**Hand-over note: servo motor for food packaging lines**

I visited a food group that runs its own filling and packing machines and pays for their repairs. It needs a food-grade AC servo motor for its splash zones. Motors there fail from water at the shaft and from worn seals. With similar customers I expect 3,000 a year. They will pay about €750 each.

**Duty**
- 1.9 N m continuous and 3.8 N m peak, up to 6,000 rpm, 1.1 kW, in air at 40 °C.
- Belt pull of 300 N at the middle of the shaft end. Bearings should last 30,000 hours at full speed.
- The axis needs no holding when the power is off. After a power cut it must report its position without a homing run.

**Surroundings**
- Daily foam and low-pressure hose, mild alkaline cleaner. IP67 with the cable plugged in. No contact with food.
- Fitters must be able to change the shaft seal without opening the electrical side.

**What it fits**
- Machine plate: 80 mm pilot to j6, at most 3 mm high; four M6 screws on a 100 mm circle, put in from the motor's side.
- Shaft end 16 k6 × 40 mm, 5 mm key, M5 end thread. Some hubs are drawn home to the shaft's shoulder.
- Existing drive: 400 to 480 V, 3.6 A continuous, 10.4 A peak. It reads position and winding temperature over one data pair, and trips at 130 °C.
- Existing cable: one eight-way M17 quick-lock plug. It arrives from the front, rear or either side, depending on the machine.

**Room**
- Body within a 100 mm square about the shaft.
- At most 175 mm behind the mounting face and 85 mm from the shaft's axis to the top, cable plug not counted.
- At most 3.5 kg, because one fitter changes it overhead.

## Design

**What the brief loads**

Power at the continuous point is 1.9 N m × 628 rad/s = 1,190 W. The belt pull acts 20 mm in front of the mounting face. With bearings centred 18 and 86.5 mm behind that face, the front one carries 300 × 106.5 / 68.5 = 466 N and the rear one 166 N. The other two hard cases are heat in 40 °C air and water at every joint.

**Design decisions**

1. **Direct drive.** Even a 3:1 reducer would need a motor running at 18,000 rpm, plus another oil seal. The rotor sits on the output shaft. The axis needs no holding without power, so there is no brake.

2. **Painted aluminium body.** Stainless would need no paint. But the aluminium cap, housing, carrier and cover weigh about 1.0 kg, and in stainless they would weigh 1.0 × 7.9 / 2.7 = 2.9 kg. The motor would then reach about 5 kg against 3.5, cost more to machine and conduct heat worse. White epoxy paint covers the outside. The shaft, seal case and outside screws are stainless. At full load the housing reaches about 96 °C and burns a hand that touches it, so the machine must carry a guard round the motor that lets air through. The guard takes room outside the motor and may slow its cooling, so the heat test has to be passed with it fitted before release. Until then safety to touch is missed: the guard's distance, openings and fixing have to be worked out with the food group, and the model doesn't have it.

3. **Three body pieces, each by the process that suits it.**
   - The housing is a 6063-T6 extrusion, 88 mm across the flats and sawn to 96 mm. Its corner channels give the M6 heads a path: the nearest wall is 7.4 mm from the screw's centre, and a head needs 5.
   - The rear cover is A380, die-cast. Milling it would turn most of an 88 × 88 × 37 mm block into chips, 3,000 times a year.
   - The front cap is milled and turned from 6061-T6. Its pilot, bearing seat, seal seat and O-ring groove are all cut anyway, and plate has no pores for those cuts to open.

4. **Twelve wound segments instead of a one-piece stator.** A one-piece core needs a lane in each slot for the winding needle. A lane 2.5 mm wide over 12.6 mm takes 31.5 of about 103 mm². Copper loss would rise from 75 to about 108 W, and by estimate the winding would pass the 130 °C trip. Separate teeth take 120 turns of 0.56 mm wire each. Their yokes hook together into a 78 mm ring with a 38.6 mm bore and a 25.5 mm stack.

5. **Stator shrunk in and potted.** The seat is 0.09 mm tight. At a housing temperature of 95 °C, 78 × 11·10⁻⁶ × 75 = 0.064 mm of that goes, so about 0.026 mm remains, or 0.011 mm with the bore at the top of its ±0.015 mm. The ring's own tolerance has still to be fixed within that. A 3 mm dowel clocks the ring. Filled epoxy carries heat from the coil ends to the housing.

6. **Eight poles in two rows, offset by 7.5°.** Twelve slots and eight poles cog every 15°, so half that offset cancels the main part. Each magnet pulls outward with 0.0032 kg × 0.0165 m × 628² = 21 N. Adhesive and an aramid wrap hold it. The air gap over the wrap is 0.5 mm.

7. **6204 in front, 6202 behind.**
   - At 12.8 kN rating the 6204 gives (12,800 / 466)³ = 20,700 million turns, or 57,500 hours at 6,000 rpm. A 6004 at 9.4 kN would give about 23,000 hours and miss the target.
   - The front bearing locates the rotor between a shoulder and a retaining ring. The rear one floats against a wave spring (97 N at 2 mm), which takes up length tolerances and heat growth.
   - The 6202's 35 mm outside also passes through the stator bore, so the finished rotor goes in from the front.

8. **Shaft in stainless 303.** Bending at the 16 mm step is 300 × 20 / 402 = 15 N/mm². Tripled for the sharp corner it is 45, against a fatigue limit of about 240. 303 turns easily but cannot be hardened for a seal lip at 7.9 m/s. The lip therefore runs on a hardened 420 sleeve, pressed on.

9. **Seal reached from the front.** The PTFE lip seal, 25 × 40 × 7, presses against a web in the cap. It comes out forwards with the motor closed. A 56 mm recess in front of it clears a hub up to that width drawn home.

10. **Static joints.** An O-ring seals the cap's spigot. Another lies in the cover's rim, squeezed (1.5 − 1.1) / 1.5 = 27%. Outside screws end in blind holes. The stator dowel's hole goes through the wall, so the dowel is pressed in with retaining compound and painted over.

11. **Feedback and connector.** A bought 36 mm multi-turn absolute encoder sits on a taper at the shaft's rear. It also reads a PT1000 potted between the coils, so one data pair carries both. The bought M17 elbow turns through 320°, which covers all four cable directions. A fixed outlet would need four versions of the motor.

12. **A ring board joins the coils.** It replaces hand-made joints between 24 wire ends. Three phase leads plug into a socket on it, through a window in the bearing carrier. They run in a tied loop round the encoder and up the swivel axis, where they can twist. The harness is long enough to plug in with the cover held 50 mm off. Earth leads end on bare bosses in the cover and the carrier.

**Making, at 3,000 a year**

- Housing: extrude, saw, bore, tap, paint.
- Front cap: mill, turn, paint.
- Rear cover and bearing carrier: die-cast with draft, then cut only at seats, faces, grooves and holes.
- Stator laminations (612 a motor) and rotor laminations (52): stamped from 0.5 mm M400-50A.
- Tooth insulators (24): injection-moulded PPS-GF40.
- Shaft: turned, milled, and ground between centres. Wear sleeve: turned, hardened, ground.
- Balance rings: turned and drilled.
- Connection board: four-layer FR4, etched and drilled. Labels: die-cut PET.
- Bought: bearings, seals, magnets, wire, slot paper, encoder, connector kit, fasteners.

**Assembly**

1. Bond each tooth stack, fit papers, insulators and pins, and wind it.
2. Slide the segments into a ring; solder on the board and socket; set the winding sensor in.
3. Press the dowel into the housing, warm the housing, slide the stator in and pot it.
4. Screw in the carrier with its wave spring and O-ring.
5. Build, wrap and balance the rotor. Press on the front bearing, then the sleeve in front of it, then the rear bearing, the bearings by their inner rings.
6. Bond the front bearing into the cap, snap in the retaining ring, guide the rotor into the stator and tighten eight M4 screws.
7. Mount the encoder, plug in the harness and close the cover with four M4 screws.
8. Press in the shaft seal and key. Test.

**Check against the brief**

| Target | Verdict |
|---|---|
| 1.9 / 3.8 N m, 6,000 rpm, 1.1 kW | To be tested. Estimate: 3.5 A and 8 A crest, 340 V at full speed, inside the drive's limits |
| 40 °C air, 130 °C trip | To be tested. 130 W / 2.3 W/K puts the housing at about 96 °C and the winding at about 120 °C |
| 300 N, 30,000 h | Met on fatigue: over 50,000 h at both bearings, with the spring's 97 N included. Grease life to be worked out with the bearing maker for 6,000 rpm at about 96 °C, and tested |
| IP67, cleaner | To be tested |
| Position after power cut; temperature on the data pair | Met by the multi-turn encoder and its PT1000 input, if it speaks the drive's protocol. The food group has to name that |
| Seal change | Met: the seal lies 1.5 mm behind the mounting face, in front of the web |
| Pilot 80 j6 | Met: 2.9 mm high, and held to +0.012/−0.007 mm. A lower limit of −0.010 mm would leave the lathe 0.022 mm instead of 0.019, but miss j6 by 0.003 mm |
| Shaft 16 k6 | Met: held to +0.012/+0.001 mm. A lower limit of 0 would leave the grinder 0.012 mm instead of 0.011, but miss k6 by 0.001 mm |
| M6 pattern, key, end thread, hub room, M17 plug | Met: four 7 mm holes on 100 mm, 5 mm key, M5, eight contacts. Hub room is met up to 56 mm across; wider hubs have to be asked about |
| Four cable directions | Met; rearward lies right at one stop |
| 100 mm square | Met: 90.4 mm |
| 175 mm behind the face | Met: 140 mm, or 156 mm with the connector turned rearward |
| 85 mm above the axis | Met: 74 mm |
| 3.5 kg | Met: 3.0 kg |
| €750 | Not costed; that must be done before release. Extrusion, the two castings, stamped segments and the ring board serve it |

**Trade-offs I accept, and points still open**

- A potted, shrunk-in winding cannot be repaired; the housing is replaced with it.
- The front bearing is bonded, so changing it takes heat.
- The corner channels and screw sockets can hold water and soil. Open: they must come clean in a trial with the food group's foam, or be plugged and covered.
- The eight cap screws lie outside the front O-ring and rely on the machine plate to cover them. Open: the food group has to say if that joint needs a gasket.
- 303 resists chlorinated cleaner less well than 316 would. Open: if the food group's cleaner contains chlorine, the shaft must change to 316.

design.py (build123d, millimetres) builds the pieces and their assembly, and ends with product, the parts list, where each made piece names the folder of its shop programs. Its other words: bodies: what moves as one, the first standing still; joins: how the copies of a body hold; joints: a tree, each at 0 in the pose drawn; holds_by: the pair that keeps a setting, or hand, or load; flexible: thin and springy; stops: copies that meet at the end of a range; cables: drawn only; order: each copy with the way it comes from, and how far; show: about six seconds of the product at work; stands: false if it is held, hung or bolted down; mounted: what a wall, door or bench holds; part_of: the larger machine; in_place: wound, tied or threaded where it sits; carries: the load of its use; yearly: how many are made in a year; spec: the ratings, loads, sizes and flows of such a product; drives: what moves each axis; tools: tool points with their payload; tolerances: datums, sizes and fits that matter, by piece. Part 1 of 2:

FILE: design.py
"""Food-grade AC servo motor: 100 mm bolt circle, one 25.4 mm magnet stack, multi-turn encoder, one swivelling connector."""
import math

from build123d import *


# The motor's own frame: z along the shaft from the mounting face, y toward the connector.
HALF = 44                                   # half the width across the flats
SCREW_A, SCREW_B = 40, 23.4                 # the eight screw lines, one each side of every corner
BULGE_R = 5.2                               # the flange swells round each screw
AXIS_HEIGHT = SCREW_A + BULGE_R
REGISTER_D, REGISTER_PLAY = 79, 0.04        # centres the cap in the housing
REAR_REGISTER_D = 77                        # centres carrier and cover
M4_CLEAR, LEAD_IN = 4.5, 0.5

# Front cap: IEC 60072-1 flange FF100 with an 80 j6 pilot
FLANGE_T, FLANGE_R, BULGE_BLEND, FLANGE_EDGE = 10, 3, 4.5, 0.5
BOLT_CIRCLE, BOLT_HOLE = 100, 7
EDGE_BREAK = 0.3                            # on the flange's back edge and the mouths of its holes
PILOT_D, PILOT_H = 80, 2.9
HEAD_BORE, HEAD_DEPTH = 7.5, 4.5
SPIGOT_L, HUB_D, CAP_END = 7, 56, -30
CAP_RING = (75, 2)                          # O-ring, bore and cord
RING_GROOVE_D, RING_GROOVE_W, RING_Z = 75.9, 2.5, -13.5
FRONT_BEARING, FRONT_BEARING_Z = (20, 47, 14), -25          # 6204, and its rear face
CLIP_GROOVE_D, CLIP_GROOVE_W, CLIP_T = 49.5, 1.85, 1.75     # DIN 472
RECESS_D, RECESS_Z = 56, -0.5               # room for a hub that is drawn home to the shaft's shoulder
SEAL, SEAL_SUNK, SEAL_TIGHT = (25, 40, 7), 1, 0.08          # DIN 3760 seat; the seal lies so far below the recess
SEAL_STOP_D, RELIEF_D = 34, 41              # the web between seal and bearing, which touches the outer ring only
SEAT_PLAY, JOURNAL_TIGHT = 0.02, 0.01       # H7 bearing seats and k5 journals
PILOT_FIT, SHAFT_FIT = (-0.007, 0.012), (0.001, 0.012)           # ISO 286-2: j6 on the pilot and k6 on the shaft end

# Housing
HOUSING_L = 96
LAND, LEDGE = 28, 27.6                      # wall and floor of the corner channels
LAND_R, CHANNEL_R, RIB_R = 2.5, 6.5, 1
RIB_FOOT, SIDE_FLAT, GROOVE = 19.4, 10, (40.6, 17.6)
VOID_D = 76                                 # as extruded
STATOR_D, STATOR_SHRINK = 78, 0.09          # 0.025 of it is left with the housing at 95 C
COIL_ROOM_D = 76.6
LUG_CIRCLE, LUG_R, LUG_BLEND = 68, 4.5, 2   # four lugs that take the carrier
LUG_FRONT, CARRIER_Z = -83, -93
CAP_BORE_L, TAP_DEPTH = 8, 12
DOWEL, DOWEL_TIGHT, DOWEL_Z = (3, 6), 0.02, -45             # ISO 2338, through the underside: it clocks the stator
HOUSING_END = -FLANGE_T - HOUSING_L

# Rear cover, from its rim
COVER_Z, REAR_Z, RIM_STOCK = HOUSING_END, -139.5, 0.4
COVER_L = COVER_Z - REAR_Z
EAR_T, EAR_TAPER = 5.2, 0.15
COVER_TAPER, TOP_TAPER, LEDGE_TAPER, SCALLOP_TAPER = 3.5, 1.2, 4.3, 1.9
SCALLOP_A, SCALLOP_B = 35.8, 17             # wall and floor of the scallop behind each screw
COVER_EDGE_R, COVER_WALL = 2, 3
FLOOR_RISE = 4                              # toward the back, channels and scallops flatten into one slope
ROOM_TOP = 39.3                             # the hollow at the rim and at its floor: right halves
ROOM_RIM = [(23.6, ROOM_TOP, 3.3), (23.6, 28.6, 6), (38.2, 6, 8), (36.2, -23.3, 2.5), (28.2, -23.3, 6), (6, -38.2, 8)]
ROOM_FLOOR = [(21.4, 38.1, 3.3), (21.4, 27, 6), (37, 3, 8), (35, -20.9, 2.5), (26.6, -20.9, 6), (3, -37, 8)]
RIM_RING, RIM_GROOVE_W, RIM_GROOVE_DEPTH = (85, 1.5), 2, 1.1        # O-ring, bore and cord, squeezed 27% with the rim home on the housing
RIM_PATH = [(25.8, 41.5, 5.5), (25.8, 30.8, 8.7), (40.6, 16, 25), (40.6, -4, 30), (38.7, -25.5, 4.2), (31.1, -25.5, 8.7), (16, -40.6, 25)]     # its middle line
LIP_IN, LIP_PLAY, LIP_ARC, LIP_H = 36, 0.1, 14, 3.2         # four pilot lips
BOND_AT, BOND_D, BOND_Z, BOND_THREAD = (27, 0), 9.5, -22, 7.2       # the cover's earth boss, left bare
EMBLEM_W, EMBLEM_CORNER, EMBLEM_H, EMBLEM_BAR = 40, 11, 0.5, 9.5
COVER_SCREWS = [(SCREW_A, SCREW_B), (-SCREW_A, SCREW_B), (-SCREW_B, -SCREW_A), (SCREW_B, -SCREW_A)]
BODY_SCREWS = [(i * a, j * b) for a, b in ((SCREW_A, SCREW_B), (SCREW_B, SCREW_A)) for i, j in ((1, 1), (-1, 1), (-1, -1), (1, -1))]

# Connector, M17 x 1 quick-lock; its own frame has z up the swivel from the seat and x toward the mouth
SWIVEL_Z, SEAT_Y, SEAT_W, SEAT_R = -125, 42.6, 22, 2.2
LEAD_HOLE, FOOT_THREAD = 12, 4.5
BOSS_W, BOSS_Y, BOSS_DRAFT = 23, 35.2, 0.8  # under the seat, so that the foot's screw holes stay blind
FOOT_W, FOOT_PITCH, FOOT_GRIP, FOOT_PLATE, FOOT_SHOULDER, FOOT_H = 21, 15.8, 4.2, 4.6, 9.2, 10.6
FOOT_RING, FOOT_GROOVE = (14, 1.5), (13.8, 17.8, 1.15)
ELBOW_D, ELBOW_AXIS, ELBOW_NOSE, ELBOW_BACK = 20, 21.2, 16.5, 10.1
SEAM_H, SEAM_KNEE, SEAM_GAP = 26.6, -3.5, 0.3
FOOT_RIB, FOOT_RIB_Y = (1.2, 2, 11), -5.6   # the upright rib on the foot's back
CLIP_Z, CLIP_WIRE, NECK_CORD, NECK_RING_Z = 6.3, 0.8, 1, 8.6                # snap ring and O-ring on the elbow's neck
NECK_D, PASSAGE_D, INSERT_D = 15.5, 11.5, 14.6
BARREL_D, BARREL_START, BARREL_END = 17, 9, 31
INSERT_SPAN, INSERT_NOSE_D, CONTACT_CIRCLE = (10, 30), 13.4, 8.8
CONTACT_HELD, CONTACT_TIP = (14, 21), 27    # each contact lies 3 deep in a chamber of its own at both ends
POWER_SIZES, SIGNAL_SIZES = (1, 1.8, 2.8), (0.6, 1.2, 1.8)  # pin, shank and chamber
POWER_ANGLES, SIGNAL_ANGLES = (-6, -62, -118, -174), (45, 75, 105, 135)     # earth comes first
SWIVEL_RANGE, STOP_ARC = (-140, 180), 20

LABEL_L, LABEL_W, LABEL_T, LABEL_Z = 27, 13.5, 0.2, -89.5

# Stator: twelve wound segments, a tooth along x
STACK_Z, LAMINATION_T, STATOR_SHEETS = -54, 0.5, 51         # STACK_Z is the middle of the stack
SLOTS, STATOR_BORE, YOKE_X, TOOTH_W = 12, 38.6, 34.2, 5.6
TIP_W, TIP_X, TIP_ROOT = 7.4, 19.8, 21.1
JOINT_RADIUS, JOINT_RIB, JOINT_HOOK = 37.2, 0.8, 0.5        # the rib's centre stands past the seam, so that neighbours hook together
NOTCH_X, PEG_X, PEG_D, PEG_L = 37.8, 35.4, 1.5, 2.5         # floor of the notch for the dowel; the insulator's peg
PAPER_T, PAPER_LAP, MOULD_DRAFT = 0.25, 2, 0.5              # the slot paper overlaps the insulator at each end
SADDLE_H, SADDLE_R, FENCE_T, INNER_FENCE, OUTER_FENCE, POST_H = 3, 1, 1.1, 6, 8.6, 10
FENCE_RELIEF = 0.6                                          # the outer fence's ends slope back, so that the neighbour's rib slides past
PIN_AT, PIN_D, PIN_L, PIN_SUNK, PIN_TIGHT, PIN_KNURL = (35.8, 4), 1, 8, 4, 0.01, 1.1
TURNS, WIRE_D, COIL_OHMS = 120, 0.56, 0.73
COIL_STEPS, COIL_GAP = 6, 0.56                              # two papers lie in the gap
BOARD_OD, BOARD_ID, BOARD_T, BOARD_HOLE = 74.6, 45, 1.6, 1.2
LEAD_PITCH, LEAD_Y, LEAD_D, DATA_D, CORE_WIRE_D = 5.08, -26.5, 1.6, 2.6, 0.9
HEADER, HEADER_WALL, HEADER_DEPTH, PLUG_GRIP = (16.5, 6, 22), 1, 9, 8       # the phase socket stands on the board and reaches through the carrier
SENSOR, SENSOR_AT, SENSOR_TIP, SENSOR_LEAD_D = (3, 8), (26.5, 105), 4.3, 1.2   # radius and angle; its tip lies between two coil ends, so far from the stack
SLEEVING_D, SLEEVING_L = 3, 22                              # potted in behind the sensor, it guards the lead through the carrier
POTTING_SPAN, POTTING_STEP = (-31, -81), (22.2, -79.5)      # the step clears the carrier's hub

# Rotor: eight poles in two staggered rows
POLES, STAGGER, ROTOR_SHEETS = 8, 7.5, 26
CORE_D, CORE_PLAY, RIB_W, RIB_H = 30, 0.05, 0.9, 0.7
MAGNET_L, MAGNET_T, MAGNET_EDGE, MAGNET_ARC, WRAP_T = 12.7, 3.6, 1.4, 41, 0.2
TAB_W, TAB_DEPTH = 3, 1.5
RING_D, RING_T, RING_HOLE, RING_CIRCLE, PRESS = 34, 4, 3, 27, 0.04
SHAFT_D, SHAFT_L, KEY, KEY_DEPTH, END_THREAD = 16, 40, (5, 5, 25), 3, 12.5     # IEC 60072-1 shaft end, DIN 6885 key, M5 end hole
FRONT_CENTRE_D, REAR_CENTRE_D, SLEEVE_TIGHT = 8.1, 10.2, 0.025                  # 60 degree centres for the grinder; the front one is DIN 332-D M5
COLLAR_D, SHAFT_END, KEYWAY_W = 25, -99, 4.97                                   # the keyway is 5 P9
TAPER_D, TAPER_L, TAPER_SLOPE, TAPER_THREAD = 9, 8, 3, 9                        # the encoder's 1:3 taper and its M4 thread
REAR_BEARING, REAR_BEARING_Z = (15, 35, 11), -92                                # 6202, and its rear face

# Bearing carrier, from the face that lies on the lugs
PLATE_T, SEAT_IN, CARRIER_HUB_D, CARRIER_HUB_H, SPRING_ROOM, FLOOR_HOLE = 4, 29, 43.4, 13, 2, 24
WINDOW, SENSOR_WINDOW = (18, 7.2, 1.5), 7                   # pass the phase socket and the sensor's plug
GRIP_RING, POST_X, POST_D, POST_RISE = (44, 38, 5), 24.5, 7.4, 6.2
EARTH_AT, EARTH_D, EARTH_RISE = (-28, 12), 10, 3
CREEP_RING, CREEP_GROOVE_D, CREEP_GROOVE_W, CREEP_Z = (35, 1.5), 37.5, 2, 6.5       # keeps the floating ring from creeping round
CAST_STOCK = 0.5

# Encoder, from the posts
ENCODER_D, ENCODER_BODY, ENCODER_L, TETHER_T = 36, 13, 25, 0.3
ENCODER_SHAFT_D, ENCODER_SHAFT_END, ENCODER_BOARD = 12, -16, -18.2
SOCKET, SOCKET_Y = (7, 5, 4.6), 14
SENSOR_SOCKET, SENSOR_SOCKET_AT = (5, 4, 5.4), (8.5, -8.5)
TETHER_RING, TETHER_TAB, TETHER_LIFT = (34, 40), 7, 1       # four free arcs, about 10 N a mm along the shaft; the body stands off on two pads


def polar(radius, angle):
    return radius * math.cos(math.radians(angle)), radius * math.sin(math.radians(angle))


def both_sides(half):
    """Corners (x, y, radius) of the right half, followed by their mirror images."""
    return half + [(-x, y, r) for x, y, r in reversed(half)]


def both_ends(half):
    """Corners (x, y, radius) of the upper half, followed by their mirror images."""
    return half + [(x, -y, r) for x, y, r in reversed(half)]


def outline(corners, plane=Plane.XY):
    """A sketch through corners (x, y) or (x, y, radius)."""
    points = [c[:2] for c in corners]
    clockwise = sum(a[0] * b[1] - a[1] * b[0] for a, b in zip(points, points[1:] + points[:1])) < 0
    with BuildSketch(plane) as figure:
        Polygon(*(points[::-1] if clockwise else points), align=None)
        for x, y, radius in (c for c in corners if len(c) > 2 and c[2]):
            fillet(figure.vertices().sort_by_distance((x, y, 0))[0], radius)
    return figure.sketch


def section(points):
    """A half section (radius, z) to revolve about z."""
    return outline(points, Plane.XZ)


def sector(inner, outer, middle, arc, plane=Plane.XY):
    """A piece of a ring, arc degrees long about the angle middle."""
    with BuildSketch(plane) as figure:
        with BuildLine():
            edges = [CenterArc((0, 0), r, middle - arc / 2, arc) for r in (inner, outer)]
            for end in (0, 1):
                Line(edges[0] @ end, edges[1] @ end)
        make_face()
    return figure.sketch


def drawn_in(corners, amount):
    """Clockwise corners (x, y, radius), each moved in by amount from both its sides."""
    moved = []
    for before, (x, y, radius), after in zip(corners[-1:] + corners[:-1], corners, corners[1:] + corners[:1]):
        a, b = Vector(x - before[0], y - before[1]).normalized(), Vector(after[0] - x, after[1] - y).normalized()
        step = (a + b) * amount / (1 + a.dot(b))
        moved.append((x + step.Y, y - step.X, radius and radius + amount * math.copysign(1, a.cross(b).Z)))
    return moved


def at(z):
    return Plane.XY.offset(z)


UP = (Align.CENTER, Align.CENTER, Align.MIN)
DOWN = (Align.CENTER, Align.CENTER, Align.MAX)


# ---------------------------------------------------------------- frame
BOLT_HOLES = [polar(BOLT_CIRCLE / 2, 45 + 90 * k) for k in range(4)]
LUG_HOLES = [polar(LUG_CIRCLE / 2, 45 + 90 * k) for k in range(4)]
FOOT_HOLES = [(i * FOOT_PITCH / 2, j * FOOT_PITCH / 2) for i, j in ((1, 1), (-1, 1), (-1, -1), (1, -1))]
SPIGOT_R, SPIGOT_END = (REGISTER_D - REGISTER_PLAY) / 2, -FLANGE_T - SPIGOT_L
FRONT_SEAT_R, FRONT_SHOULDER = (FRONT_BEARING[1] + SEAT_PLAY) / 2, FRONT_BEARING_Z + FRONT_BEARING[2]
CAP_REAR = [(HUB_D / 2 - LEAD_IN, CAP_END), (HUB_D / 2, CAP_END + LEAD_IN), (HUB_D / 2, SPIGOT_END),
            (SPIGOT_R - LEAD_IN, SPIGOT_END), (SPIGOT_R, SPIGOT_END + LEAD_IN), (SPIGOT_R, -FLANGE_T)]
CAP_FRONT = [(PILOT_D / 2 - LEAD_IN, PILOT_H), (PILOT_D / 2, PILOT_H - LEAD_IN), (PILOT_D / 2, 0)]
SEAL_Z = RECESS_Z - SEAL_SUNK - SEAL[2]
CAP_BORE = [(FRONT_SEAT_R + LEAD_IN, CAP_END), (FRONT_SEAT_R, CAP_END + LEAD_IN), (FRONT_SEAT_R, FRONT_SHOULDER), (RELIEF_D / 2, FRONT_SHOULDER),
            (RELIEF_D / 2 - 0.5, FRONT_SHOULDER + 0.5), (SEAL_STOP_D / 2, FRONT_SHOULDER + 0.5), (SEAL_STOP_D / 2, SEAL_Z)]
SEAL_BORE = [(RECESS_D / 2 + PILOT_H - RECESS_Z, PILOT_H), (RECESS_D / 2, RECESS_Z), (SEAL[1] / 2 + 0.3, RECESS_Z), (SEAL[1] / 2, RECESS_Z - 0.8), (SEAL[1] / 2, SEAL_Z)]


def flange_outline():
    with BuildSketch() as figure:
        RectangleRounded(2 * HALF, 2 * HALF, FLANGE_R)
        with Locations(*BODY_SCREWS):
            Circle(BULGE_R)
        fillet([v for v in figure.vertices() if abs(max(abs(v.X), abs(v.Y)) - HALF) < 1e-6 and min(abs(v.X), abs(v.Y)) < SCREW_B + BULGE_R], BULGE_BLEND)
    return figure.sketch


def make_front_cap():
    with BuildPart() as cap:
        extrude(flange_outline(), -FLANGE_T)
        chamfer(cap.faces().sort_by(Axis.Z)[-1].edges(), FLANGE_EDGE)
        chamfer(cap.faces().sort_by(Axis.Z)[0].edges(), EDGE_BREAK)
        revolve(section([(0, PILOT_H), *CAP_FRONT, *CAP_REAR[::-1], (0, CAP_END)]))
        revolve(section([(0, CAP_END), *CAP_BORE, *SEAL_BORE[::-1], (0, PILOT_H)]), mode=Mode.SUBTRACT)
        with BuildSketch(at(RING_Z - RING_GROOVE_W / 2)):
            Circle(REGISTER_D / 2 + 1)
            Circle(RING_GROOVE_D / 2, mode=Mode.SUBTRACT)
        extrude(amount=RING_GROOVE_W, mode=Mode.SUBTRACT)
        with Locations((0, 0, FRONT_BEARING_Z)):
            Cylinder(CLIP_GROOVE_D / 2, CLIP_GROOVE_W, align=DOWN, mode=Mode.SUBTRACT)
        with Locations(*BOLT_HOLES):
            Hole(BOLT_HOLE / 2)
        chamfer(cap.edges(Select.LAST).filter_by(GeomType.CIRCLE), EDGE_BREAK)
        with Locations(*BODY_SCREWS):
            CounterBoreHole(M4_CLEAR / 2, HEAD_BORE / 2, HEAD_DEPTH)
        chamfer(cap.edges(Select.LAST).filter_by(GeomType.CIRCLE).group_by(Axis.Z)[-1], EDGE_BREAK)
    return cap.part


# The underside repeats the flat top
HOUSING_CORNERS = both_sides(both_ends([(LAND, HALF, LAND_R), (LAND, LEDGE, CHANNEL_R), (HALF, LEDGE, RIB_R), (HALF, RIB_FOOT, RIB_R), (*GROOVE, RIB_R), (HALF, SIDE_FLAT, 4)]))
STACK_L = STATOR_SHEETS * LAMINATION_T
STATOR_SEAT_R = (STATOR_D - STATOR_SHRINK) / 2
HOUSING_FRONT_BORE = [(r, z + FLANGE_T) for r, z in (
    (REGISTER_D / 2 + 0.6, -FLANGE_T), (REGISTER_D / 2, -FLANGE_T - 1.6), (REGISTER_D / 2, -FLANGE_T - CAP_BORE_L), (STATOR_SEAT_R, -FLANGE_T - CAP_BORE_L - 1.5),
    (STATOR_SEAT_R, STACK_Z - STACK_L / 2), (COIL_ROOM_D / 2, STACK_Z - STACK_L / 2), (COIL_ROOM_D / 2, LUG_FRONT), (LUG_CIRCLE / 2 - LUG_R - 1, LUG_FRONT))]
HOUSING_REAR_BORE = [(r, z + FLANGE_T) for r, z in (
    (REAR_REGISTER_D / 2 + 0.3, HOUSING_END), (REAR_REGISTER_D / 2, HOUSING_END + 0.8), (REAR_REGISTER_D / 2, CARRIER_Z), (LUG_CIRCLE / 2 - LUG_R - 1, CARRIER_Z))]


def housing_void():
    with BuildSketch() as figure:
        Circle(VOID_D / 2)
        with PolarLocations(LUG_CIRCLE / 2, 4, 45):
            Circle(LUG_R, mode=Mode.SUBTRACT)
        fillet([v for v in figure.vertices() if abs(math.hypot(v.X, v.Y) - VOID_D / 2) < 1e-6 and abs(v.Y) > 1], LUG_BLEND)
    return figure.sketch


def make_housing():
    with BuildPart() as housing:
        extrude(outline(HOUSING_CORNERS), -HOUSING_L, dir=(0, 0, 1))
        extrude(housing_void(), -HOUSING_L, dir=(0, 0, 1), mode=Mode.SUBTRACT)
        for bore in (HOUSING_FRONT_BORE, HOUSING_REAR_BORE):
            revolve(section([(0, bore[0][1]), *bore, (0, bore[-1][1])]), mode=Mode.SUBTRACT)
        with Locations(*BODY_SCREWS):                                                   # M4
            Cylinder(2, TAP_DEPTH, align=DOWN, mode=Mode.SUBTRACT)
        with Locations(*[(x, y, -HOUSING_L) for x, y in COVER_SCREWS]):                 # M4
            Cylinder(2, TAP_DEPTH, align=UP, mode=Mode.SUBTRACT)
        with Locations(*LUG_HOLES):                                                     # M4
            Hole(2)
        with BuildSketch(Plane.XZ.offset(HALF)):
            with Locations((0, DOWEL_Z + FLANGE_T)):
                Circle((DOWEL[0] - DOWEL_TIGHT) / 2)
        extrude(amount=-DOWEL[1], mode=Mode.SUBTRACT)
    return housing.part


def ear_corners(taper):
    flat, land, ledge = HALF - taper, LAND - taper, LEDGE - taper
    return both_sides(both_ends([(land, flat, LAND_R), (land, ledge, CHANNEL_R), (flat, ledge, RIB_R)]))


def cover_corners(side, top, channel, scallop, soft, rise):
    """The cover's outline behind the ears, drawn in by so much at sides and bottom, at the top, and at the floors of channels and scallops, which slope by rise."""
    flat, land, ledge, wall, floor = HALF - side, LAND - side, LEDGE - channel, SCALLOP_A - side, SCALLOP_B - scallop
    cusp = RIB_R + soft
    return both_sides([(land, HALF - top, LAND_R + soft), (land, ledge + rise, CHANNEL_R + soft), (wall, ledge, cusp), (wall, floor + 0.7 * rise, 5 - soft / 2), (flat, floor, cusp),
                       (flat, -ledge, cusp), (land + rise, -ledge, CHANNEL_R + soft), (land, -wall, cusp), (floor + 0.7 * rise, -wall, 5 - soft / 2), (floor, -flat, cusp)])


def boss_corners(draft):
    return both_sides([(BOSS_W / 2 + 5, ROOM_TOP + 1.5 + draft, 0), (BOSS_W / 2, BOSS_Y + draft, 2)])


LIP_ANGLES = [math.degrees(math.atan2(y, x)) for x, y in COVER_SCREWS]
LIP_OUT = (REAR_REGISTER_D - LIP_PLAY) / 2


def cover_casting():
    with BuildPart() as cover:
        back = cover_corners(COVER_TAPER, TOP_TAPER, LEDGE_TAPER, SCALLOP_TAPER, 1.4, FLOOR_RISE)
        loft([outline(cover_corners(*[EAR_TAPER] * 4, 0, 0), at(-EAR_T)), outline(back, at(COVER_EDGE_R - COVER_L))], ruled=True)
        rounding = [polar(COVER_EDGE_R, angle) for angle in (0, 30, 60, 90)]
        loft([outline(drawn_in(back, COVER_EDGE_R - out), at(COVER_EDGE_R - COVER_L - down)) for out, down in rounding])
        loft([outline(ear_corners(0), at(RIM_STOCK)), outline(ear_corners(EAR_TAPER), at(-EAR_T))], ruled=True)
        half, cut = EMBLEM_W / 2, EMBLEM_W / 2 - EMBLEM_CORNER
        slope = half + cut - EMBLEM_BAR
        for field in ([(cut, half, 3), (slope - 0.8, EMBLEM_BAR + 0.8, 0.8)], [(half, EMBLEM_BAR - 0.8, 1.5), (half, -cut, 3), (cut, -half, 3)]):
            extrude(outline(both_sides(field), at(-COVER_L)), EMBLEM_H, dir=(0, 0, -1), taper=20)
        with BuildPart(mode=Mode.SUBTRACT) as room:
            loft([outline(both_sides(ROOM_RIM), at(RIM_STOCK)), outline(both_sides(ROOM_FLOOR), at(COVER_WALL - COVER_L))], ruled=True)
            loft([outline(boss_corners(0), at(COVER_WALL - COVER_L)), outline(boss_corners(BOSS_DRAFT), at(SWIVEL_Z - COVER_Z + BOSS_W / 2))], ruled=True, mode=Mode.SUBTRACT)
            with Locations((*BOND_AT, COVER_WALL - COVER_L)):
                Cone(BOND_D / 2 + 0.5, BOND_D / 2, BOND_Z + CAST_STOCK + COVER_L - COVER_WALL, align=UP, mode=Mode.SUBTRACT)
            fillet(room.faces().sort_by(Axis.Z)[0].edges(), 1.5)
        for angle in LIP_ANGLES:                                                        # pilot lips
            loft([sector(LIP_IN, LIP_OUT + CAST_STOCK, angle, LIP_ARC, at(RIM_STOCK)), sector(LIP_IN + 0.25, LIP_OUT + CAST_STOCK - 0.2, angle, LIP_ARC - 0.8, at(LIP_H))], ruled=True)
    return cover.part


def make_rear_cover():
    seat = Plane((0, SEAT_Y, SWIVEL_Z - COVER_Z), x_dir=(0, 0, 1), z_dir=(0, 1, 0))
    with BuildPart() as cover:
        add(cover_casting())
        revolve(section([(LIP_OUT, 0), (LIP_OUT, LIP_H - LEAD_IN), (LIP_OUT - LEAD_IN, LIP_H), (2 * HALF, LIP_H), (2 * HALF, 0)]), mode=Mode.SUBTRACT)
        with BuildSketch():
            add(outline(drawn_in(both_sides(RIM_PATH), -RIM_GROOVE_W / 2)))
            add(outline(drawn_in(both_sides(RIM_PATH), RIM_GROOVE_W / 2)), mode=Mode.SUBTRACT)
        extrude(amount=-RIM_GROOVE_DEPTH, mode=Mode.SUBTRACT)
        with Locations((*BOND_AT, BOND_Z)):                                             # M4
            Cylinder(BOND_D / 2 + 0.25, 1, align=UP, mode=Mode.SUBTRACT)
            Cylinder(2, BOND_THREAD, align=DOWN, mode=Mode.SUBTRACT)
        with Locations(*COVER_SCREWS):
            Hole(M4_CLEAR / 2)
        with BuildSketch(seat):
            RectangleRounded(SEAT_W, SEAT_W, SEAT_R)
        extrude(amount=2, mode=Mode.SUBTRACT)
        with BuildSketch(seat):
            Circle(LEAD_HOLE / 2)
        extrude(amount=BOSS_Y - SEAT_Y, mode=Mode.SUBTRACT)
        with BuildSketch(seat):
            with Locations(*FOOT_HOLES):                                                # M2.5
                Circle(1.25)
        extrude(amount=-FOOT_THREAD, mode=Mode.SUBTRACT)
    return cover.part


def label_outline():
    with BuildSketch() as figure:
        RectangleRounded(LABEL_L, LABEL_W, 1)
    return figure.sketch


def make_label():
    with BuildPart() as label:
        extrude(label_outline(), LABEL_T)
    return label.part


# ---------------------------------------------------------------- connector, a bought kit
ALONG_X = Plane((0, 0, ELBOW_AXIS), x_dir=(0, 1, 0), z_dir=(1, 0, 0))
STOP_H = 2


def make_connector_foot():
    corner = FOOT_W / math.sqrt(2)
    with BuildPart() as foot:
        with BuildSketch():
            RectangleRounded(FOOT_W, FOOT_W, SEAT_R - 0.5)
        extrude(amount=FOOT_H)
        revolve(section([(0, 0), (corner, 0), (corner, FOOT_PLATE - 0.6), (FOOT_W / 2 + 0.5, FOOT_SHOULDER), (ELBOW_D / 2 - 0.3, FOOT_SHOULDER + 0.3), (ELBOW_D / 2 - 0.3, FOOT_H), (0, FOOT_H)]), mode=Mode.INTERSECT)
        with Locations(((FOOT_RIB[0] - FOOT_W) / 2, FOOT_RIB_Y, FOOT_GRIP)):
            Box(*FOOT_RIB[:2], FOOT_RIB[2] - FOOT_GRIP, align=UP)
        with Locations((0, 0, FOOT_H)):
            Cylinder(ELBOW_D / 2, 1, align=UP, mode=Mode.SUBTRACT)
        with BuildSketch(at(FOOT_GRIP)):
            with PolarLocations(FOOT_PITCH / math.sqrt(2) + 2, 4, 45):
                SlotCenterToCenter(4, 5)
        extrude(amount=FOOT_H, mode=Mode.SUBTRACT)
        with Locations(*FOOT_HOLES):
            Hole(1.35)
        Hole(PASSAGE_D / 2)
        with Locations((0, 0, FOOT_PLATE - STOP_H)):                                    # swivel seat
            Cylinder(NECK_D / 2, FOOT_H, align=UP, mode=Mode.SUBTRACT)
        with Locations((0, 0, FOOT_H)):                                                 # closes the snap ring on its way in
            Cone(NECK_D / 2, NECK_D / 2 + LEAD_IN, 1, align=DOWN, mode=Mode.SUBTRACT)
        with Locations((0, 0, CLIP_Z)):
            Cylinder((NECK_D + CLIP_WIRE) / 2, CLIP_WIRE + 0.05, mode=Mode.SUBTRACT)
        extrude(sector(PASSAGE_D / 2 + 0.4, NECK_D / 2 + 0.2, 180 + sum(SWIVEL_RANGE) / 2, STOP_ARC, at(FOOT_PLATE - STOP_H)), STOP_H - 0.2, dir=(0, 0, 1))
        with BuildSketch():
            Circle(FOOT_GROOVE[1] / 2)
            Circle(FOOT_GROOVE[0] / 2, mode=Mode.SUBTRACT)
        extrude(amount=FOOT_GROOVE[2], mode=Mode.SUBTRACT)
    return foot.part


def elbow_shell():
    """Both halves of the elbow as one hollow body."""
    r = ELBOW_D / 2
    plan = [(0, r + 0.2), (-6.3, r + 0.2, 2), (-ELBOW_BACK, 4, 2), (-ELBOW_BACK, -4, 2), (-6.3, -r - 0.2, 2), (0, -r - 0.2)]
    with BuildPart() as shell:
        with BuildSketch(ALONG_X.offset(-ELBOW_BACK)):
            Circle(r + 0.1)
            with PolarLocations(r - 0.15, 5, 90 - 56, 140):                             # grip ribs along the crown
                RectangleRounded(0.8, 3.2, 0.25)
        extrude(amount=ELBOW_BACK + ELBOW_NOSE)
        extrude(outline([(-ELBOW_BACK, FOOT_H + 2.5), (-7.5, FOOT_H + 2.5), (0, ELBOW_AXIS - 1), (0, SEAM_H + SEAM_KNEE), (SEAM_KNEE, SEAM_H), (-7.5, SEAM_H),
                         (-ELBOW_BACK, SEAM_H + 2)], Plane.XZ), r + 0.15, both=True)
        extrude(outline(plan + [(ELBOW_NOSE + 1, -r - 1), (ELBOW_NOSE + 1, r + 1)]), 2 * ELBOW_AXIS, dir=(0, 0, 1), mode=Mode.INTERSECT)
        with Locations((0, 0, FOOT_H)):
            Cylinder(r - 0.2, ELBOW_AXIS - FOOT_H, align=UP)
        with Locations((0, 0, FOOT_PLATE)):
            Cylinder(NECK_D / 2 - 0.05, FOOT_H - FOOT_PLATE + 1, align=UP)
        Cylinder(PASSAGE_D / 2, ELBOW_AXIS, align=UP, mode=Mode.SUBTRACT)
        with BuildSketch(ALONG_X.offset(-6.5)):
            Circle(INSERT_D / 2)
        extrude(amount=BARREL_END, mode=Mode.SUBTRACT)
        with BuildSketch(ALONG_X.offset(BARREL_START)):
            Circle(BARREL_D / 2)
        extrude(amount=BARREL_END, mode=Mode.SUBTRACT)
    return shell.part


def below_seam(gap):
    """The side view of all that belongs to the lower half of the elbow."""
    drop = SEAM_H - FOOT_H
    return outline([(-ELBOW_D, 0), (-ELBOW_D, SEAM_H + 2 + gap), (-ELBOW_BACK, SEAM_H + 2 + gap), (-7.5, SEAM_H + gap), (SEAM_KNEE + gap / 2, SEAM_H + gap),
                    (SEAM_KNEE + drop + 1.4 * gap, FOOT_H), (SEAM_KNEE + drop + 1.4 * gap, 0)], Plane.XZ)


def make_connector_elbow():
    with BuildPart() as elbow:
        add(elbow_shell())
        extrude(below_seam(0), ELBOW_D, both=True, mode=Mode.INTERSECT)
        extrude(sector(PASSAGE_D / 2 + 0.4, NECK_D / 2 - 0.2, 0, STOP_ARC, at(FOOT_PLATE)), STOP_H - 0.2, dir=(0, 0, -1))
        for z, floor, width in ((CLIP_Z, NECK_D / 2 - CLIP_WIRE - 0.05, CLIP_WIRE + 0.05), (NECK_RING_Z, NECK_D / 2 - 0.8 * NECK_CORD, 1.3 * NECK_CORD)):
            with BuildSketch(at(z)):
                Circle(NECK_D / 2)
                Circle(floor, mode=Mode.SUBTRACT)
            extrude(amount=width / 2, both=True, mode=Mode.SUBTRACT)
    return elbow.part


def make_swivel_clip():
    """An open wire ring, half in the neck and half in the foot"""
    with BuildPart() as clip:
        with BuildSketch(Plane.XZ):
            with Locations((NECK_D / 2, 0)):
                Circle(CLIP_WIRE / 2)
        revolve(revolution_arc=330)
    return clip.part


def make_connector_hood():
    """It closes on the lower half inside; the seam is open only at the skin. Its latches and its gasket are left out"""
    with BuildPart() as seam:
        extrude(below_seam(SEAM_GAP), ELBOW_D, both=True)
        with BuildSketch(ALONG_X.offset(1 - ELBOW_BACK)):
            Circle(ELBOW_D / 2 - 1)
        extrude(amount=BARREL_END, mode=Mode.SUBTRACT)
        extrude(below_seam(0), ELBOW_D, both=True)
    with BuildPart() as hood:
        add(elbow_shell())
        add(seam.part, mode=Mode.SUBTRACT)
    return hood.part


def make_connector_barrel():
    r, length, nose = BARREL_D / 2, BARREL_END - BARREL_START, ELBOW_NOSE - BARREL_START
    with BuildPart() as barrel:
        revolve(section([(INSERT_D / 2, 0), (r, 0), (r, nose), (r + 0.6, nose), (r + 0.6, nose + 1.5), (r - 0.3, nose + 1.5), (r - 0.3, nose + 2.3), (r + 0.3, nose + 2.3),
                         (r + 0.3, length - 5), (r, length - 4.7), (r, length - 0.5), (r - 0.5, length), (INSERT_D / 2 + 0.3, length), (INSERT_D / 2, length - 0.3)]))
        with BuildSketch(at(nose + 3.5)):                                               # the three quick-lock flats
            with PolarLocations(r + 0.7, 3, 90):
                Rectangle(2, 8)
        extrude(amount=length, mode=Mode.SUBTRACT)
    return barrel.part


POWER_CONTACTS, SIGNAL_CONTACTS = ([polar(CONTACT_CIRCLE / 2, angle) for angle in angles] for angles in (POWER_ANGLES, SIGNAL_ANGLES))
CONTACT_TAIL, STRIP_T, STRIP_W, STRIP_SPAN = CONTACT_HELD[0] - 1, 0.3, 2, (8.5, 17)


def make_contact_insert():
    (back, face), (collar, root) = INSERT_SPAN, CONTACT_HELD
    with BuildPart() as insert:
        revolve(section([(0, back), (INSERT_D / 2, back), (INSERT_D / 2, root), (INSERT_NOSE_D / 2, root), (INSERT_NOSE_D / 2, face), (0, face)]))
        with Locations((0, INSERT_NOSE_D / 2, root)):                                   # keys the plug
            Box(1.6, 1, face - root - 1, align=UP)
        for places, (_, shank, chamber) in ((POWER_CONTACTS, POWER_SIZES), (SIGNAL_CONTACTS, SIGNAL_SIZES)):
            with Locations(*places):
                Hole(shank / 2)
                for start, end in ((back, collar), (root, face)):
                    with Locations((0, 0, start)):
                        Cylinder(chamber / 2, end - start, align=UP, mode=Mode.SUBTRACT)
        bed = [(CONTACT_CIRCLE / 2, STRIP_SPAN[1]), (INSERT_D, STRIP_SPAN[1]), (INSERT_D, back), (INSERT_D / 2 - 0.4, back),
               (INSERT_D / 2 - 0.4, STRIP_SPAN[1] - STRIP_T), (CONTACT_CIRCLE / 2, STRIP_SPAN[1] - STRIP_T)]
        extrude(outline(bed, Plane.XZ.rotated((0, 0, POWER_ANGLES[0]))), STRIP_W / 2 + 0.05, both=True, mode=Mode.SUBTRACT)
    return insert.part


def make_earth_spring():
    """Bonds the shell to the earth contact. It is drawn a little into the barrel that it presses on"""
    r, (tag, leg) = INSERT_D / 2 - 0.05, STRIP_SPAN
    root, crown = (CONTACT_CIRCLE + POWER_SIZES[1]) / 2, (tag + leg) / 2
    side = [(root, leg), (r, leg), (r + SPRING_BITE, crown), (r, tag), (r - STRIP_T, tag), (r - STRIP_T + SPRING_BITE, crown), (r - STRIP_T, leg - STRIP_T), (root, leg - STRIP_T)]
    with BuildPart() as strip:
        extrude(outline(side, Plane.XZ.rotated((0, 0, POWER_ANGLES[0]))), STRIP_W / 2, both=True)
    return strip.part


def make_contact(pin, shank):
    (collar, root), r = CONTACT_HELD, shank / 2
    with BuildPart() as contact:
        revolve(section([(0, CONTACT_TAIL), (r + 0.25, CONTACT_TAIL), (r + 0.25, collar), (r, collar), (r, root), (pin / 2, root), (pin / 2, CONTACT_TIP - 0.5), (pin / 4, CONTACT_TIP), (0, CONTACT_TIP)]))
    return contact.part


def make_power_contact():
    return make_contact(*POWER_SIZES[:2])


def make_signal_contact():
    return make_contact(*SIGNAL_SIZES[:2])


# ---------------------------------------------------------------- carrier
CARRIER_R, SENSOR_XY = (REAR_REGISTER_D - REGISTER_PLAY) / 2, polar(*SENSOR_AT)
REAR_SEAT_R, CARRIER_FLOOR = (REAR_BEARING[1] + SEAT_PLAY) / 2, REAR_BEARING_Z - SPRING_ROOM - CARRIER_Z
POSTS = [(POST_X, 0), (-POST_X, 0)]
CARRIER_BORE = [(REAR_SEAT_R + LEAD_IN, CARRIER_HUB_H), (REAR_SEAT_R, CARRIER_HUB_H - LEAD_IN), (REAR_SEAT_R, CARRIER_FLOOR), (FLOOR_HOLE / 2 - 1, CARRIER_FLOOR)]
CARRIER_RIM = [(CARRIER_R - LEAD_IN, 0), (CARRIER_R, -LEAD_IN), (CARRIER_R, -PLATE_T)]


def carrier_casting():
    s, hub, rim = CAST_STOCK, CARRIER_HUB_D / 2, REAR_REGISTER_D / 2
    with BuildPart() as casting:
        revolve(section([(FLOOR_HOLE / 2, -PLATE_T), (rim + s + 0.2, -PLATE_T), (rim + s, s), (SEAT_IN + 0.3, s), (SEAT_IN, -s), (hub, -s, 1.5), (hub - 0.5, CARRIER_HUB_H + s),
                         (REAR_SEAT_R - 0.3, CARRIER_HUB_H + s), (REAR_SEAT_R - 0.9, CARRIER_FLOOR + s, 0.8), (FLOOR_HOLE / 2 + 0.35, CARRIER_FLOOR + s)]))
        for angle in range(45, 360, 90):                                                # ribs from the hub toward the screws
            rib = Plane.XY.rotated((0, 0, angle))
            loft([outline([(hub - 1.5, -1.5), (SEAT_IN - 0.5, -1.5), (SEAT_IN - 0.5, 1.5), (hub - 1.5, 1.5)], rib.offset(-1)),
                  outline([(hub - 1.5, -1), (hub + 0.5, -1), (hub + 0.5, 1), (hub - 1.5, 1)], rib.offset(CARRIER_HUB_H - 4))], ruled=True)
        outer, inner, rise = GRIP_RING                                                  # the lathe holds it by this ring
        revolve(section([(inner / 2, -PLATE_T), (outer / 2, -PLATE_T), (outer / 2 - 0.2, -PLATE_T - rise), (inner / 2 + 0.4, -PLATE_T - rise)]))
        with BuildSketch(at(-PLATE_T)):
            with Locations(*POSTS):
                Circle(POST_D / 2)
        extrude(amount=POST_RISE + s, dir=(0, 0, -1), taper=3)
        with BuildSketch(at(-PLATE_T)):
            with Locations(EARTH_AT):
                Circle(EARTH_D / 2)
        extrude(amount=EARTH_RISE + s, dir=(0, 0, -1), taper=5)
        fillet([e for e in casting.edges() if abs(e.center().Z + PLATE_T) < 1e-6 and FLOOR_HOLE / 2 + 1 < math.hypot((e @ 0).X, (e @ 0).Y) < rim], 0.8)
        with BuildSketch(at(-PLATE_T)):
            with Locations((0, LEAD_Y)):
                RectangleRounded(*WINDOW)
            with Locations(SENSOR_XY):
                Circle(SENSOR_WINDOW / 2)
        extrude(amount=PLATE_T + 1, taper=-5, mode=Mode.SUBTRACT)
    return casting.part


def make_bearing_carrier():
    far = REGISTER_D
    with BuildPart() as carrier:
        add(carrier_casting())
        revolve(section([(SEAT_IN - 0.1, 0), *CARRIER_RIM, (far, -PLATE_T), (far, 1), (SEAT_IN - 0.1, 1)]), mode=Mode.SUBTRACT)
        revolve(section([(0, CARRIER_FLOOR), *CARRIER_BORE[::-1], (far, CARRIER_HUB_H), (far, CARRIER_HUB_H + 1), (0, CARRIER_HUB_H + 1)]), mode=Mode.SUBTRACT)
        with Locations((0, 0, CREEP_Z)):
            Cylinder(CREEP_GROOVE_D / 2, CREEP_GROOVE_W, mode=Mode.SUBTRACT)
        with Locations(*[(x, y, -PLATE_T - POST_RISE) for x, y in POSTS]):
            Cylinder(POST_D / 2, 1, align=DOWN, mode=Mode.SUBTRACT)
        with Locations((*EARTH_AT, -PLATE_T - EARTH_RISE)):
            Cylinder(EARTH_D / 2, 1, align=DOWN, mode=Mode.SUBTRACT)
        with Locations(*LUG_HOLES):
            Hole(M4_CLEAR / 2)
        with Locations(*POSTS):                                                         # M3
            Hole(1.5)
        with Locations(EARTH_AT):                                                       # M4
            Hole(2)
    return carrier.part


# ---------------------------------------------------------------- stator
HALF_PITCH = 180 / SLOTS
SPREAD = math.tan(math.radians(HALF_PITCH))
STACK_REAR = STACK_Z - STACK_L / 2
BOARD_BACK = STACK_REAR - POST_H - BOARD_T
PINS = [(PIN_AT[0], PIN_AT[1]), (PIN_AT[0], -PIN_AT[1])]
LEAD_PADS = [(k * LEAD_PITCH, LEAD_Y) for k in (1, 0, -1)]
COIL_SPAN, COIL_HALF = (TIP_ROOT + PAPER_T, YOKE_X - PAPER_T), TOOTH_W / 2 + PAPER_T


def segment_outline():
    bore, outer = STATOR_BORE / 2, STATOR_D / 2
    hook = math.degrees(JOINT_HOOK / JOINT_RADIUS)
    tip = (math.sqrt(bore ** 2 - (TIP_W / 2) ** 2), TIP_W / 2)
    flank = [tip, (TIP_X, TIP_W / 2 + 0.2), (TIP_ROOT, TOOTH_W / 2), (YOKE_X, TOOTH_W / 2), (YOKE_X, YOKE_X * SPREAD), polar(outer, HALF_PITCH)]
    with BuildSketch() as segment:
        with BuildLine():
            for side in (1, -1):
                Polyline(*[(x, side * y) for x, y in flank])
            for (x, y), crown in ((flank[0], bore), (flank[-1], outer)):
                ThreePointArc((x, y), (crown, 0), (x, -y))
        make_face()
        with Locations(polar(JOINT_RADIUS, hook + HALF_PITCH)):
            Circle(JOINT_RIB)
        with Locations(polar(JOINT_RADIUS, hook - HALF_PITCH)):
            Circle(JOINT_RIB + 0.02, mode=Mode.SUBTRACT)
        with Locations((NOTCH_X + 2, 0)):
            RectangleRounded(4, DOWEL[0] + 0.1, 0.3, mode=Mode.SUBTRACT)
        with Locations((PEG_X, 0)):
            Circle((PEG_D + 0.06) / 2, mode=Mode.SUBTRACT)
    return segment.sketch


def make_stator_lamination():
    with BuildPart() as lamination:
        extrude(segment_outline(), LAMINATION_T, dir=(0, 0, 1))
    return lamination.part


def make_slot_paper():
    """It lines the slot in one length, and its two flaps fold over the wound coil to part it from the next phase. Their overlap is drawn closed"""
    corners = [(YOKE_X, TOOTH_W / 2, 0), (TIP_ROOT, TOOTH_W / 2, 0), *[(x, x * SPREAD - 0.02, 0) for x in (TIP_ROOT, YOKE_X)]]
    with BuildPart() as paper:
        with BuildSketch():
            add(outline(corners))
            add(outline(drawn_in(corners, PAPER_T)), mode=Mode.SUBTRACT)
        extrude(amount=STACK_L / 2 + PAPER_LAP, both=True)
    return paper.part


def make_tooth_insulator():
    """The end cap of a tooth: it stands on z = 0 with its peg in the stack, and the slot papers lie against its saddle and fences."""
    across = lambda *xs: both_ends([(x, x * SPREAD - COIL_GAP / 2, 0) for x in xs])
    fence_end = YOKE_X * SPREAD - COIL_GAP / 2
    with BuildPart() as cap:
        extrude(outline(both_sides([(TOOTH_W / 2, 0, 0), (TOOTH_W / 2, SADDLE_H, SADDLE_R)]), Plane.YZ.offset(TIP_ROOT - 0.5)), YOKE_X - TIP_ROOT + 1, dir=(1, 0, 0))
        extrude(outline(across(TIP_ROOT - FENCE_T, TIP_ROOT)), INNER_FENCE, dir=(0, 0, 1), taper=MOULD_DRAFT)
        extrude(outline(both_ends([(YOKE_X, fence_end, 0), (YOKE_X + FENCE_T, fence_end - FENCE_RELIEF, 0)])), OUTER_FENCE, dir=(0, 0, 1), taper=MOULD_DRAFT)
        extrude(outline(both_ends([(YOKE_X + 0.5, PIN_AT[1] + 3, 0), (PIN_AT[0] + 1.3, PIN_AT[1] + 3, 1), (PIN_AT[0] + 1.8, 2, 1)])), 1, dir=(0, 0, 1))
        with BuildSketch():                                                             # cores the saddle
            with Locations(((TIP_ROOT + YOKE_X) / 2, 0)):
                RectangleRounded(YOKE_X - TIP_ROOT - 1, TOOTH_W - 2 * FENCE_T, 0.8)
        extrude(amount=SADDLE_H - FENCE_T, taper=3, mode=Mode.SUBTRACT)
        with BuildSketch():
            with Locations(*PINS):
                Circle(1.5)
        extrude(amount=OUTER_FENCE, taper=MOULD_DRAFT)
        with BuildSketch():                                                             # carries the board
            with Locations((PEG_X + 0.2, 0)):
                Circle(1.2)
        extrude(amount=POST_H, taper=1)
        with Locations((PEG_X, 0, 0)):
            Cone(PEG_D / 2 - 0.1, PEG_D / 2, PEG_L, align=DOWN)
        with Locations(*[(x, y, OUTER_FENCE) for x, y in PINS]):
            Cylinder((PIN_D - PIN_TIGHT) / 2, PIN_SUNK, align=DOWN, mode=Mode.SUBTRACT)
    return cap.part


def make_terminal_pin():
    with BuildPart() as pin:
        Cylinder(PIN_D / 2, PIN_L, align=UP)
        chamfer(pin.edges().filter_by(GeomType.CIRCLE), 0.2)
        with BuildSketch(at(1)):                                                        # the knurl that bites into the post
            with PolarLocations(PIN_KNURL / 2 - 0.12, 6):
                RegularPolygon(0.12, 4)
        extrude(amount=PIN_SUNK - 1.5)
    return pin.part


def turn_outline(x, build):
    """The outline of the winding at x, where it lies so thick on paper and saddle."""
    with BuildSketch(Plane.YZ.offset(x)) as figure:
        RectangleRounded(2 * (COIL_HALF + build), STACK_L + 2 * (SADDLE_H + build), SADDLE_R + build)
    return figure.sketch


def coil_build(x):
    return x * SPREAD - COIL_GAP / 2 - COIL_HALF


def make_coil():
    """Both ends are wrapped round the terminal pins. The stepped layers of wire are drawn as one body"""
    step = (COIL_SPAN[1] - COIL_SPAN[0]) / COIL_STEPS
    fence, rise = -STACK_L / 2 - OUTER_FENCE, (COIL_SPAN[1] - step / 2, COIL_HALF - 1)
    with BuildPart() as coil:
        for k in range(COIL_STEPS):
            extrude(turn_outline(COIL_SPAN[0] + k * step, coil_build(COIL_SPAN[0] + k * step)), step)
        extrude(turn_outline(COIL_SPAN[0], 0), COIL_STEPS * step, mode=Mode.SUBTRACT)
        for side, (x, y) in zip((1, -1), PINS):
            with Locations((rise[0], side * rise[1], fence - WIRE_D)):
                Cylinder(WIRE_D / 2 + 0.05, 2.5, align=UP)
            with BuildSketch(at(fence)):
                SlotCenterPoint(((rise[0] + x) / 2, (side * rise[1] + y) / 2), (x, y), WIRE_D)
                with Locations((x, y)):
                    Circle(PIN_D / 2 + WIRE_D)
                    Circle(PIN_D / 2 + 0.02, mode=Mode.SUBTRACT)
            extrude(amount=-WIRE_D)
    return coil.part


BOARD_SENSOR, SENSOR_HOLE = (-SENSOR_XY[0], SENSOR_XY[1]), SENSOR[0] + 0.4      # the board lies turned over


def make_connection_board():
    with BuildPart() as board:
        with BuildSketch():
            Circle(BOARD_OD / 2)
            Circle(BOARD_ID / 2, mode=Mode.SUBTRACT)
            with PolarLocations(0, SLOTS):
                with Locations(*PINS):
                    Circle(BOARD_HOLE / 2, mode=Mode.SUBTRACT)
            with Locations(*LEAD_PADS):
                Circle(BOARD_HOLE / 2, mode=Mode.SUBTRACT)
            with Locations(BOARD_SENSOR):
                Circle(SENSOR_HOLE / 2, mode=Mode.SUBTRACT)
        extrude(amount=BOARD_T)
    return board.part


HEADER_PIN_SPAN, HEADER_KEY = (BOARD_T + 0.6, 3 - HEADER[2]), (1.6, LEAD_PITCH / 2)     # the key's width, and how far it lies off the middle


def make_phase_socket():
    """It stands on the board's back at z = 0."""
    width, depth, height = HEADER
    with BuildPart() as socket:
        with BuildSketch():
            RectangleRounded(width, depth, 1)
        extrude(amount=-height)
        with Locations((0, 0, -height)):
            Box(width - 2 * HEADER_WALL, depth - 2 * HEADER_WALL, HEADER_DEPTH, align=UP, mode=Mode.SUBTRACT)
            with Locations((HEADER_KEY[1], -depth / 2, 0)):
                Box(HEADER_KEY[0], depth, HEADER_DEPTH, align=UP, mode=Mode.SUBTRACT)
        with GridLocations(LEAD_PITCH, 0, 3, 1):
            Hole(PIN_D / 2)
    return socket.part

def make_socket_pin():
    with BuildPart() as pin:
        with Locations((0, 0, HEADER_PIN_SPAN[0])):
            Cylinder(PIN_D / 2, HEADER_PIN_SPAN[0] - HEADER_PIN_SPAN[1], align=DOWN)
        chamfer(pin.edges().filter_by(GeomType.CIRCLE), 0.2)
    return pin.part


def make_phase_plug():
    """Its shoulder lies on the socket's mouth at z = 0; its crimp contacts are left out"""
    width, depth, _ = HEADER
    with BuildPart() as plug:
        Box(width - 2 * HEADER_WALL + 0.04, depth - 2 * HEADER_WALL + 0.04, HEADER_DEPTH - 0.2, align=UP)
        chamfer(plug.faces().sort_by(Axis.Z)[-1].edges(), LEAD_IN)
        with Locations((HEADER_KEY[1], HEADER_WALL - depth / 2, 0)):
            Box(HEADER_KEY[0] - 0.2, 1.8 * HEADER_WALL, HEADER_DEPTH - 1, align=UP)
        with BuildSketch():
            RectangleRounded(width, depth, 1)
        extrude(amount=-PLUG_GRIP)
        with GridLocations(LEAD_PITCH, 0, 3, 1):
            Cylinder(PIN_D / 2, HEADER_DEPTH, align=UP, mode=Mode.SUBTRACT)
            Cylinder(LEAD_D / 2 + 0.05, PLUG_GRIP, align=DOWN, mode=Mode.SUBTRACT)
    return plug.part


def make_winding_sensor():
    """Its round tip is at z = 0."""
    with BuildPart() as sensor:
        Cylinder(SENSOR[0] / 2, SENSOR[1], align=DOWN)
        fillet(sensor.faces().sort_by(Axis.Z)[-1].edges(), SENSOR[0] / 2 - 0.3)
    return sensor.part


def make_potting():
    """The resin between the wound teeth and round their ends; it is drawn in under vacuum. The crevices that it also fills are left out"""
    front, rear = (z - STACK_Z for z in POTTING_SPAN)
    bore, end, room = STATOR_BORE / 2 + 0.05, STACK_L / 2, COIL_GAP / 2 - 0.1
    edge = lambda x: (x, x * SPREAD - room, 0)
    with BuildPart() as tooth:
        extrude(outline(both_ends([(bore - 1, TIP_W / 2, 0), (TIP_X, TIP_W / 2 + 0.3, 0), (TIP_ROOT + 1, TIP_W / 2 + 0.3, 0)])), end + 0.05, both=True)
        loft([turn_outline(x, coil_build(x) + 0.05) for x in (COIL_SPAN[0] - 0.5, COIL_SPAN[1] + 0.5)], ruled=True)
        extrude(outline(both_ends([edge(TIP_ROOT - FENCE_T - 0.05), edge(COIL_SPAN[0] + 0.1)])), end + INNER_FENCE + 0.05, both=True)
        extrude(outline(both_ends([(COIL_SPAN[1] - 1.8, PIN_AT[1], 0), edge(COIL_SPAN[1] - 0.1), edge(YOKE_X + FENCE_T + 0.1), (PIN_AT[0] + 1.4, PIN_AT[1] + 3.1, 0), (PIN_AT[0] + 1.9, 2, 0)])),
                end + POST_H + 0.1, both=True)
        with Locations(*[(x, y, -end) for x, y in PINS]):
            Cylinder(PIN_D / 2 + 0.05, OUTER_FENCE - PIN_SUNK + PIN_L + 0.05, align=DOWN)
    with BuildPart() as potting:
        step_r, step = POTTING_STEP[0], POTTING_STEP[1] - STACK_Z
        revolve(section([(bore, front), (STATOR_SEAT_R - 0.03, front), (STATOR_SEAT_R - 0.03, end + 0.03), (YOKE_X - 1, end + 0.03), (YOKE_X - 1, -end - 0.03),
                         (COIL_ROOM_D / 2 - 0.03, -end - 0.03), (COIL_ROOM_D / 2 - 0.03, rear), (step_r, rear), (step_r, step), (bore, step)]))
        with BuildSketch():                                                             # the slots, filled by coils and paper
            RegularPolygon(YOKE_X + 0.03, SLOTS, major_radius=False, rotation=HALF_PITCH)
            RegularPolygon(TIP_ROOT - 0.03, SLOTS, major_radius=False, rotation=HALF_PITCH, mode=Mode.SUBTRACT)
        extrude(amount=end + PAPER_LAP + 0.03, both=True, mode=Mode.SUBTRACT)
        with PolarLocations(0, SLOTS):
            add(tooth.part, mode=Mode.SUBTRACT)
        with BuildSketch(at(-end - POST_H + 0.03)):
            Circle(BOARD_OD / 2 + 0.05)
            Circle(BOARD_ID / 2 - 0.05, mode=Mode.SUBTRACT)
        extrude(amount=-BOARD_T - 0.06, mode=Mode.SUBTRACT)
        with BuildSketch(at(-end - POST_H)):
            with Locations((0, LEAD_Y)):
                RectangleRounded(HEADER[0] + 0.04, HEADER[1] + 0.04, 1)
        extrude(amount=-STACK_L, mode=Mode.SUBTRACT)
        with Locations(*[(x, y, BOARD_BACK - STACK_Z + HEADER_PIN_SPAN[0] + 0.05) for x, y in LEAD_PADS]):
            Cylinder(PIN_D / 2 + 0.05, 2, align=DOWN, mode=Mode.SUBTRACT)
        with Locations((*SENSOR_XY, -end - SENSOR_TIP + 0.02)):
            Cylinder(SENSOR[0] / 2 + 0.02, STACK_L, align=DOWN, mode=Mode.SUBTRACT)
    return potting.part


# ---------------------------------------------------------------- rotor
ROW_L = ROTOR_SHEETS * LAMINATION_T
JOURNAL_R, REAR_JOURNAL_R = (FRONT_BEARING[0] + JOURNAL_TIGHT) / 2, (REAR_BEARING[0] + JOURNAL_TIGHT) / 2
COLLAR_REAR, REAR_SHOULDER = STACK_Z + ROW_L + RING_T, REAR_BEARING_Z + REAR_BEARING[2]
TAB_START = STACK_Z + ROW_L + 0.5
SHAFT_FRONT = [(SHAFT_D / 2 - LEAD_IN, SHAFT_L), (SHAFT_D / 2, SHAFT_L - LEAD_IN), (SHAFT_D / 2, 0), (JOURNAL_R - LEAD_IN, 0), (JOURNAL_R, -LEAD_IN),
               (JOURNAL_R, FRONT_BEARING_Z), (COLLAR_D / 2 - 0.3, FRONT_BEARING_Z), (COLLAR_D / 2, FRONT_BEARING_Z - 0.3)]
SHAFT_REAR = [(REAR_JOURNAL_R - LEAD_IN, SHAFT_END), (REAR_JOURNAL_R, SHAFT_END + LEAD_IN), (REAR_JOURNAL_R, REAR_SHOULDER), (JOURNAL_R - LEAD_IN, REAR_SHOULDER),
              (JOURNAL_R, REAR_SHOULDER + LEAD_IN), (JOURNAL_R, COLLAR_REAR), (COLLAR_D / 2 - 0.3, COLLAR_REAR), (COLLAR_D / 2, COLLAR_REAR + 0.3)]
TAPER_SMALL = TAPER_D - TAPER_L / TAPER_SLOPE
CENTRE_SLOPE = math.tan(math.radians(30))
REAR_CENTRE_L = (REAR_CENTRE_D - TAPER_D) / (2 * CENTRE_SLOPE - 1 / TAPER_SLOPE)
SHAFT_TAPER = [(REAR_CENTRE_D / 2, SHAFT_END), (REAR_CENTRE_D / 2 - CENTRE_SLOPE * REAR_CENTRE_L, SHAFT_END + REAR_CENTRE_L), (TAPER_SMALL / 2, SHAFT_END + TAPER_L)]
FRONT_CENTRE_L = FRONT_CENTRE_D / 2 / CENTRE_SLOPE


def make_shaft():
    with BuildPart() as shaft:
        revolve(section([(0, SHAFT_L - FRONT_CENTRE_L), (FRONT_CENTRE_D / 2, SHAFT_L), *SHAFT_FRONT, *SHAFT_REAR[::-1], *SHAFT_TAPER, (0, SHAFT_END + TAPER_L)]))
        with Locations((0, 0, SHAFT_L)):                                                # M5
            Cylinder(2.5, END_THREAD, align=DOWN, mode=Mode.SUBTRACT)
        with Locations((0, 0, SHAFT_END + TAPER_L)):                                    # M4
            Cylinder(2, TAPER_THREAD, align=UP, mode=Mode.SUBTRACT)
        with BuildSketch(Plane((0, SHAFT_D / 2 - KEY_DEPTH, SHAFT_L), x_dir=(0, 0, 1), z_dir=(0, 1, 0))):
            SlotOverall(2 * KEY[2], KEYWAY_W)
        extrude(amount=KEY[1], mode=Mode.SUBTRACT)
        with BuildSketch(Plane((0, JOURNAL_R - TAB_DEPTH, TAB_START), x_dir=(0, 0, 1), z_dir=(0, 1, 0))):       # guides the laminations' tabs
            SlotCenterPoint(((REAR_SHOULDER - TAB_START) / 2, 0), (0, 0), TAB_W + 0.1)
        extrude(amount=TAB_DEPTH + 1, mode=Mode.SUBTRACT)
    return shaft.part


def make_key():
    with BuildPart() as key:
        with BuildSketch():
            SlotOverall(2 * KEY[2], KEY[0])
        extrude(amount=KEY[1])
        split(bisect_by=Plane.YZ, keep=Keep.BOTTOM)
        chamfer(key.faces().sort_by(Axis.Z)[-1].edges(), 0.25)
    return key.part


def core_outline():
    """The tab lies half the stagger off a pole, so a stack that is turned over is offset by the whole stagger."""
    with BuildSketch() as core:
        Circle(CORE_D / 2)
        with PolarLocations(CORE_D / 2, POLES, (STAGGER + 360 / POLES) / 2):
            Rectangle(2 * RIB_H, RIB_W)
        Circle(JOURNAL_R + CORE_PLAY / 2, mode=Mode.SUBTRACT)
        with Locations((0, JOURNAL_R)):
            Rectangle(TAB_W, 2 * TAB_DEPTH - 0.4)
    return core.sketch


def make_rotor_lamination():
    with BuildPart() as lamination:
        extrude(core_outline(), LAMINATION_T)
    return lamination.part
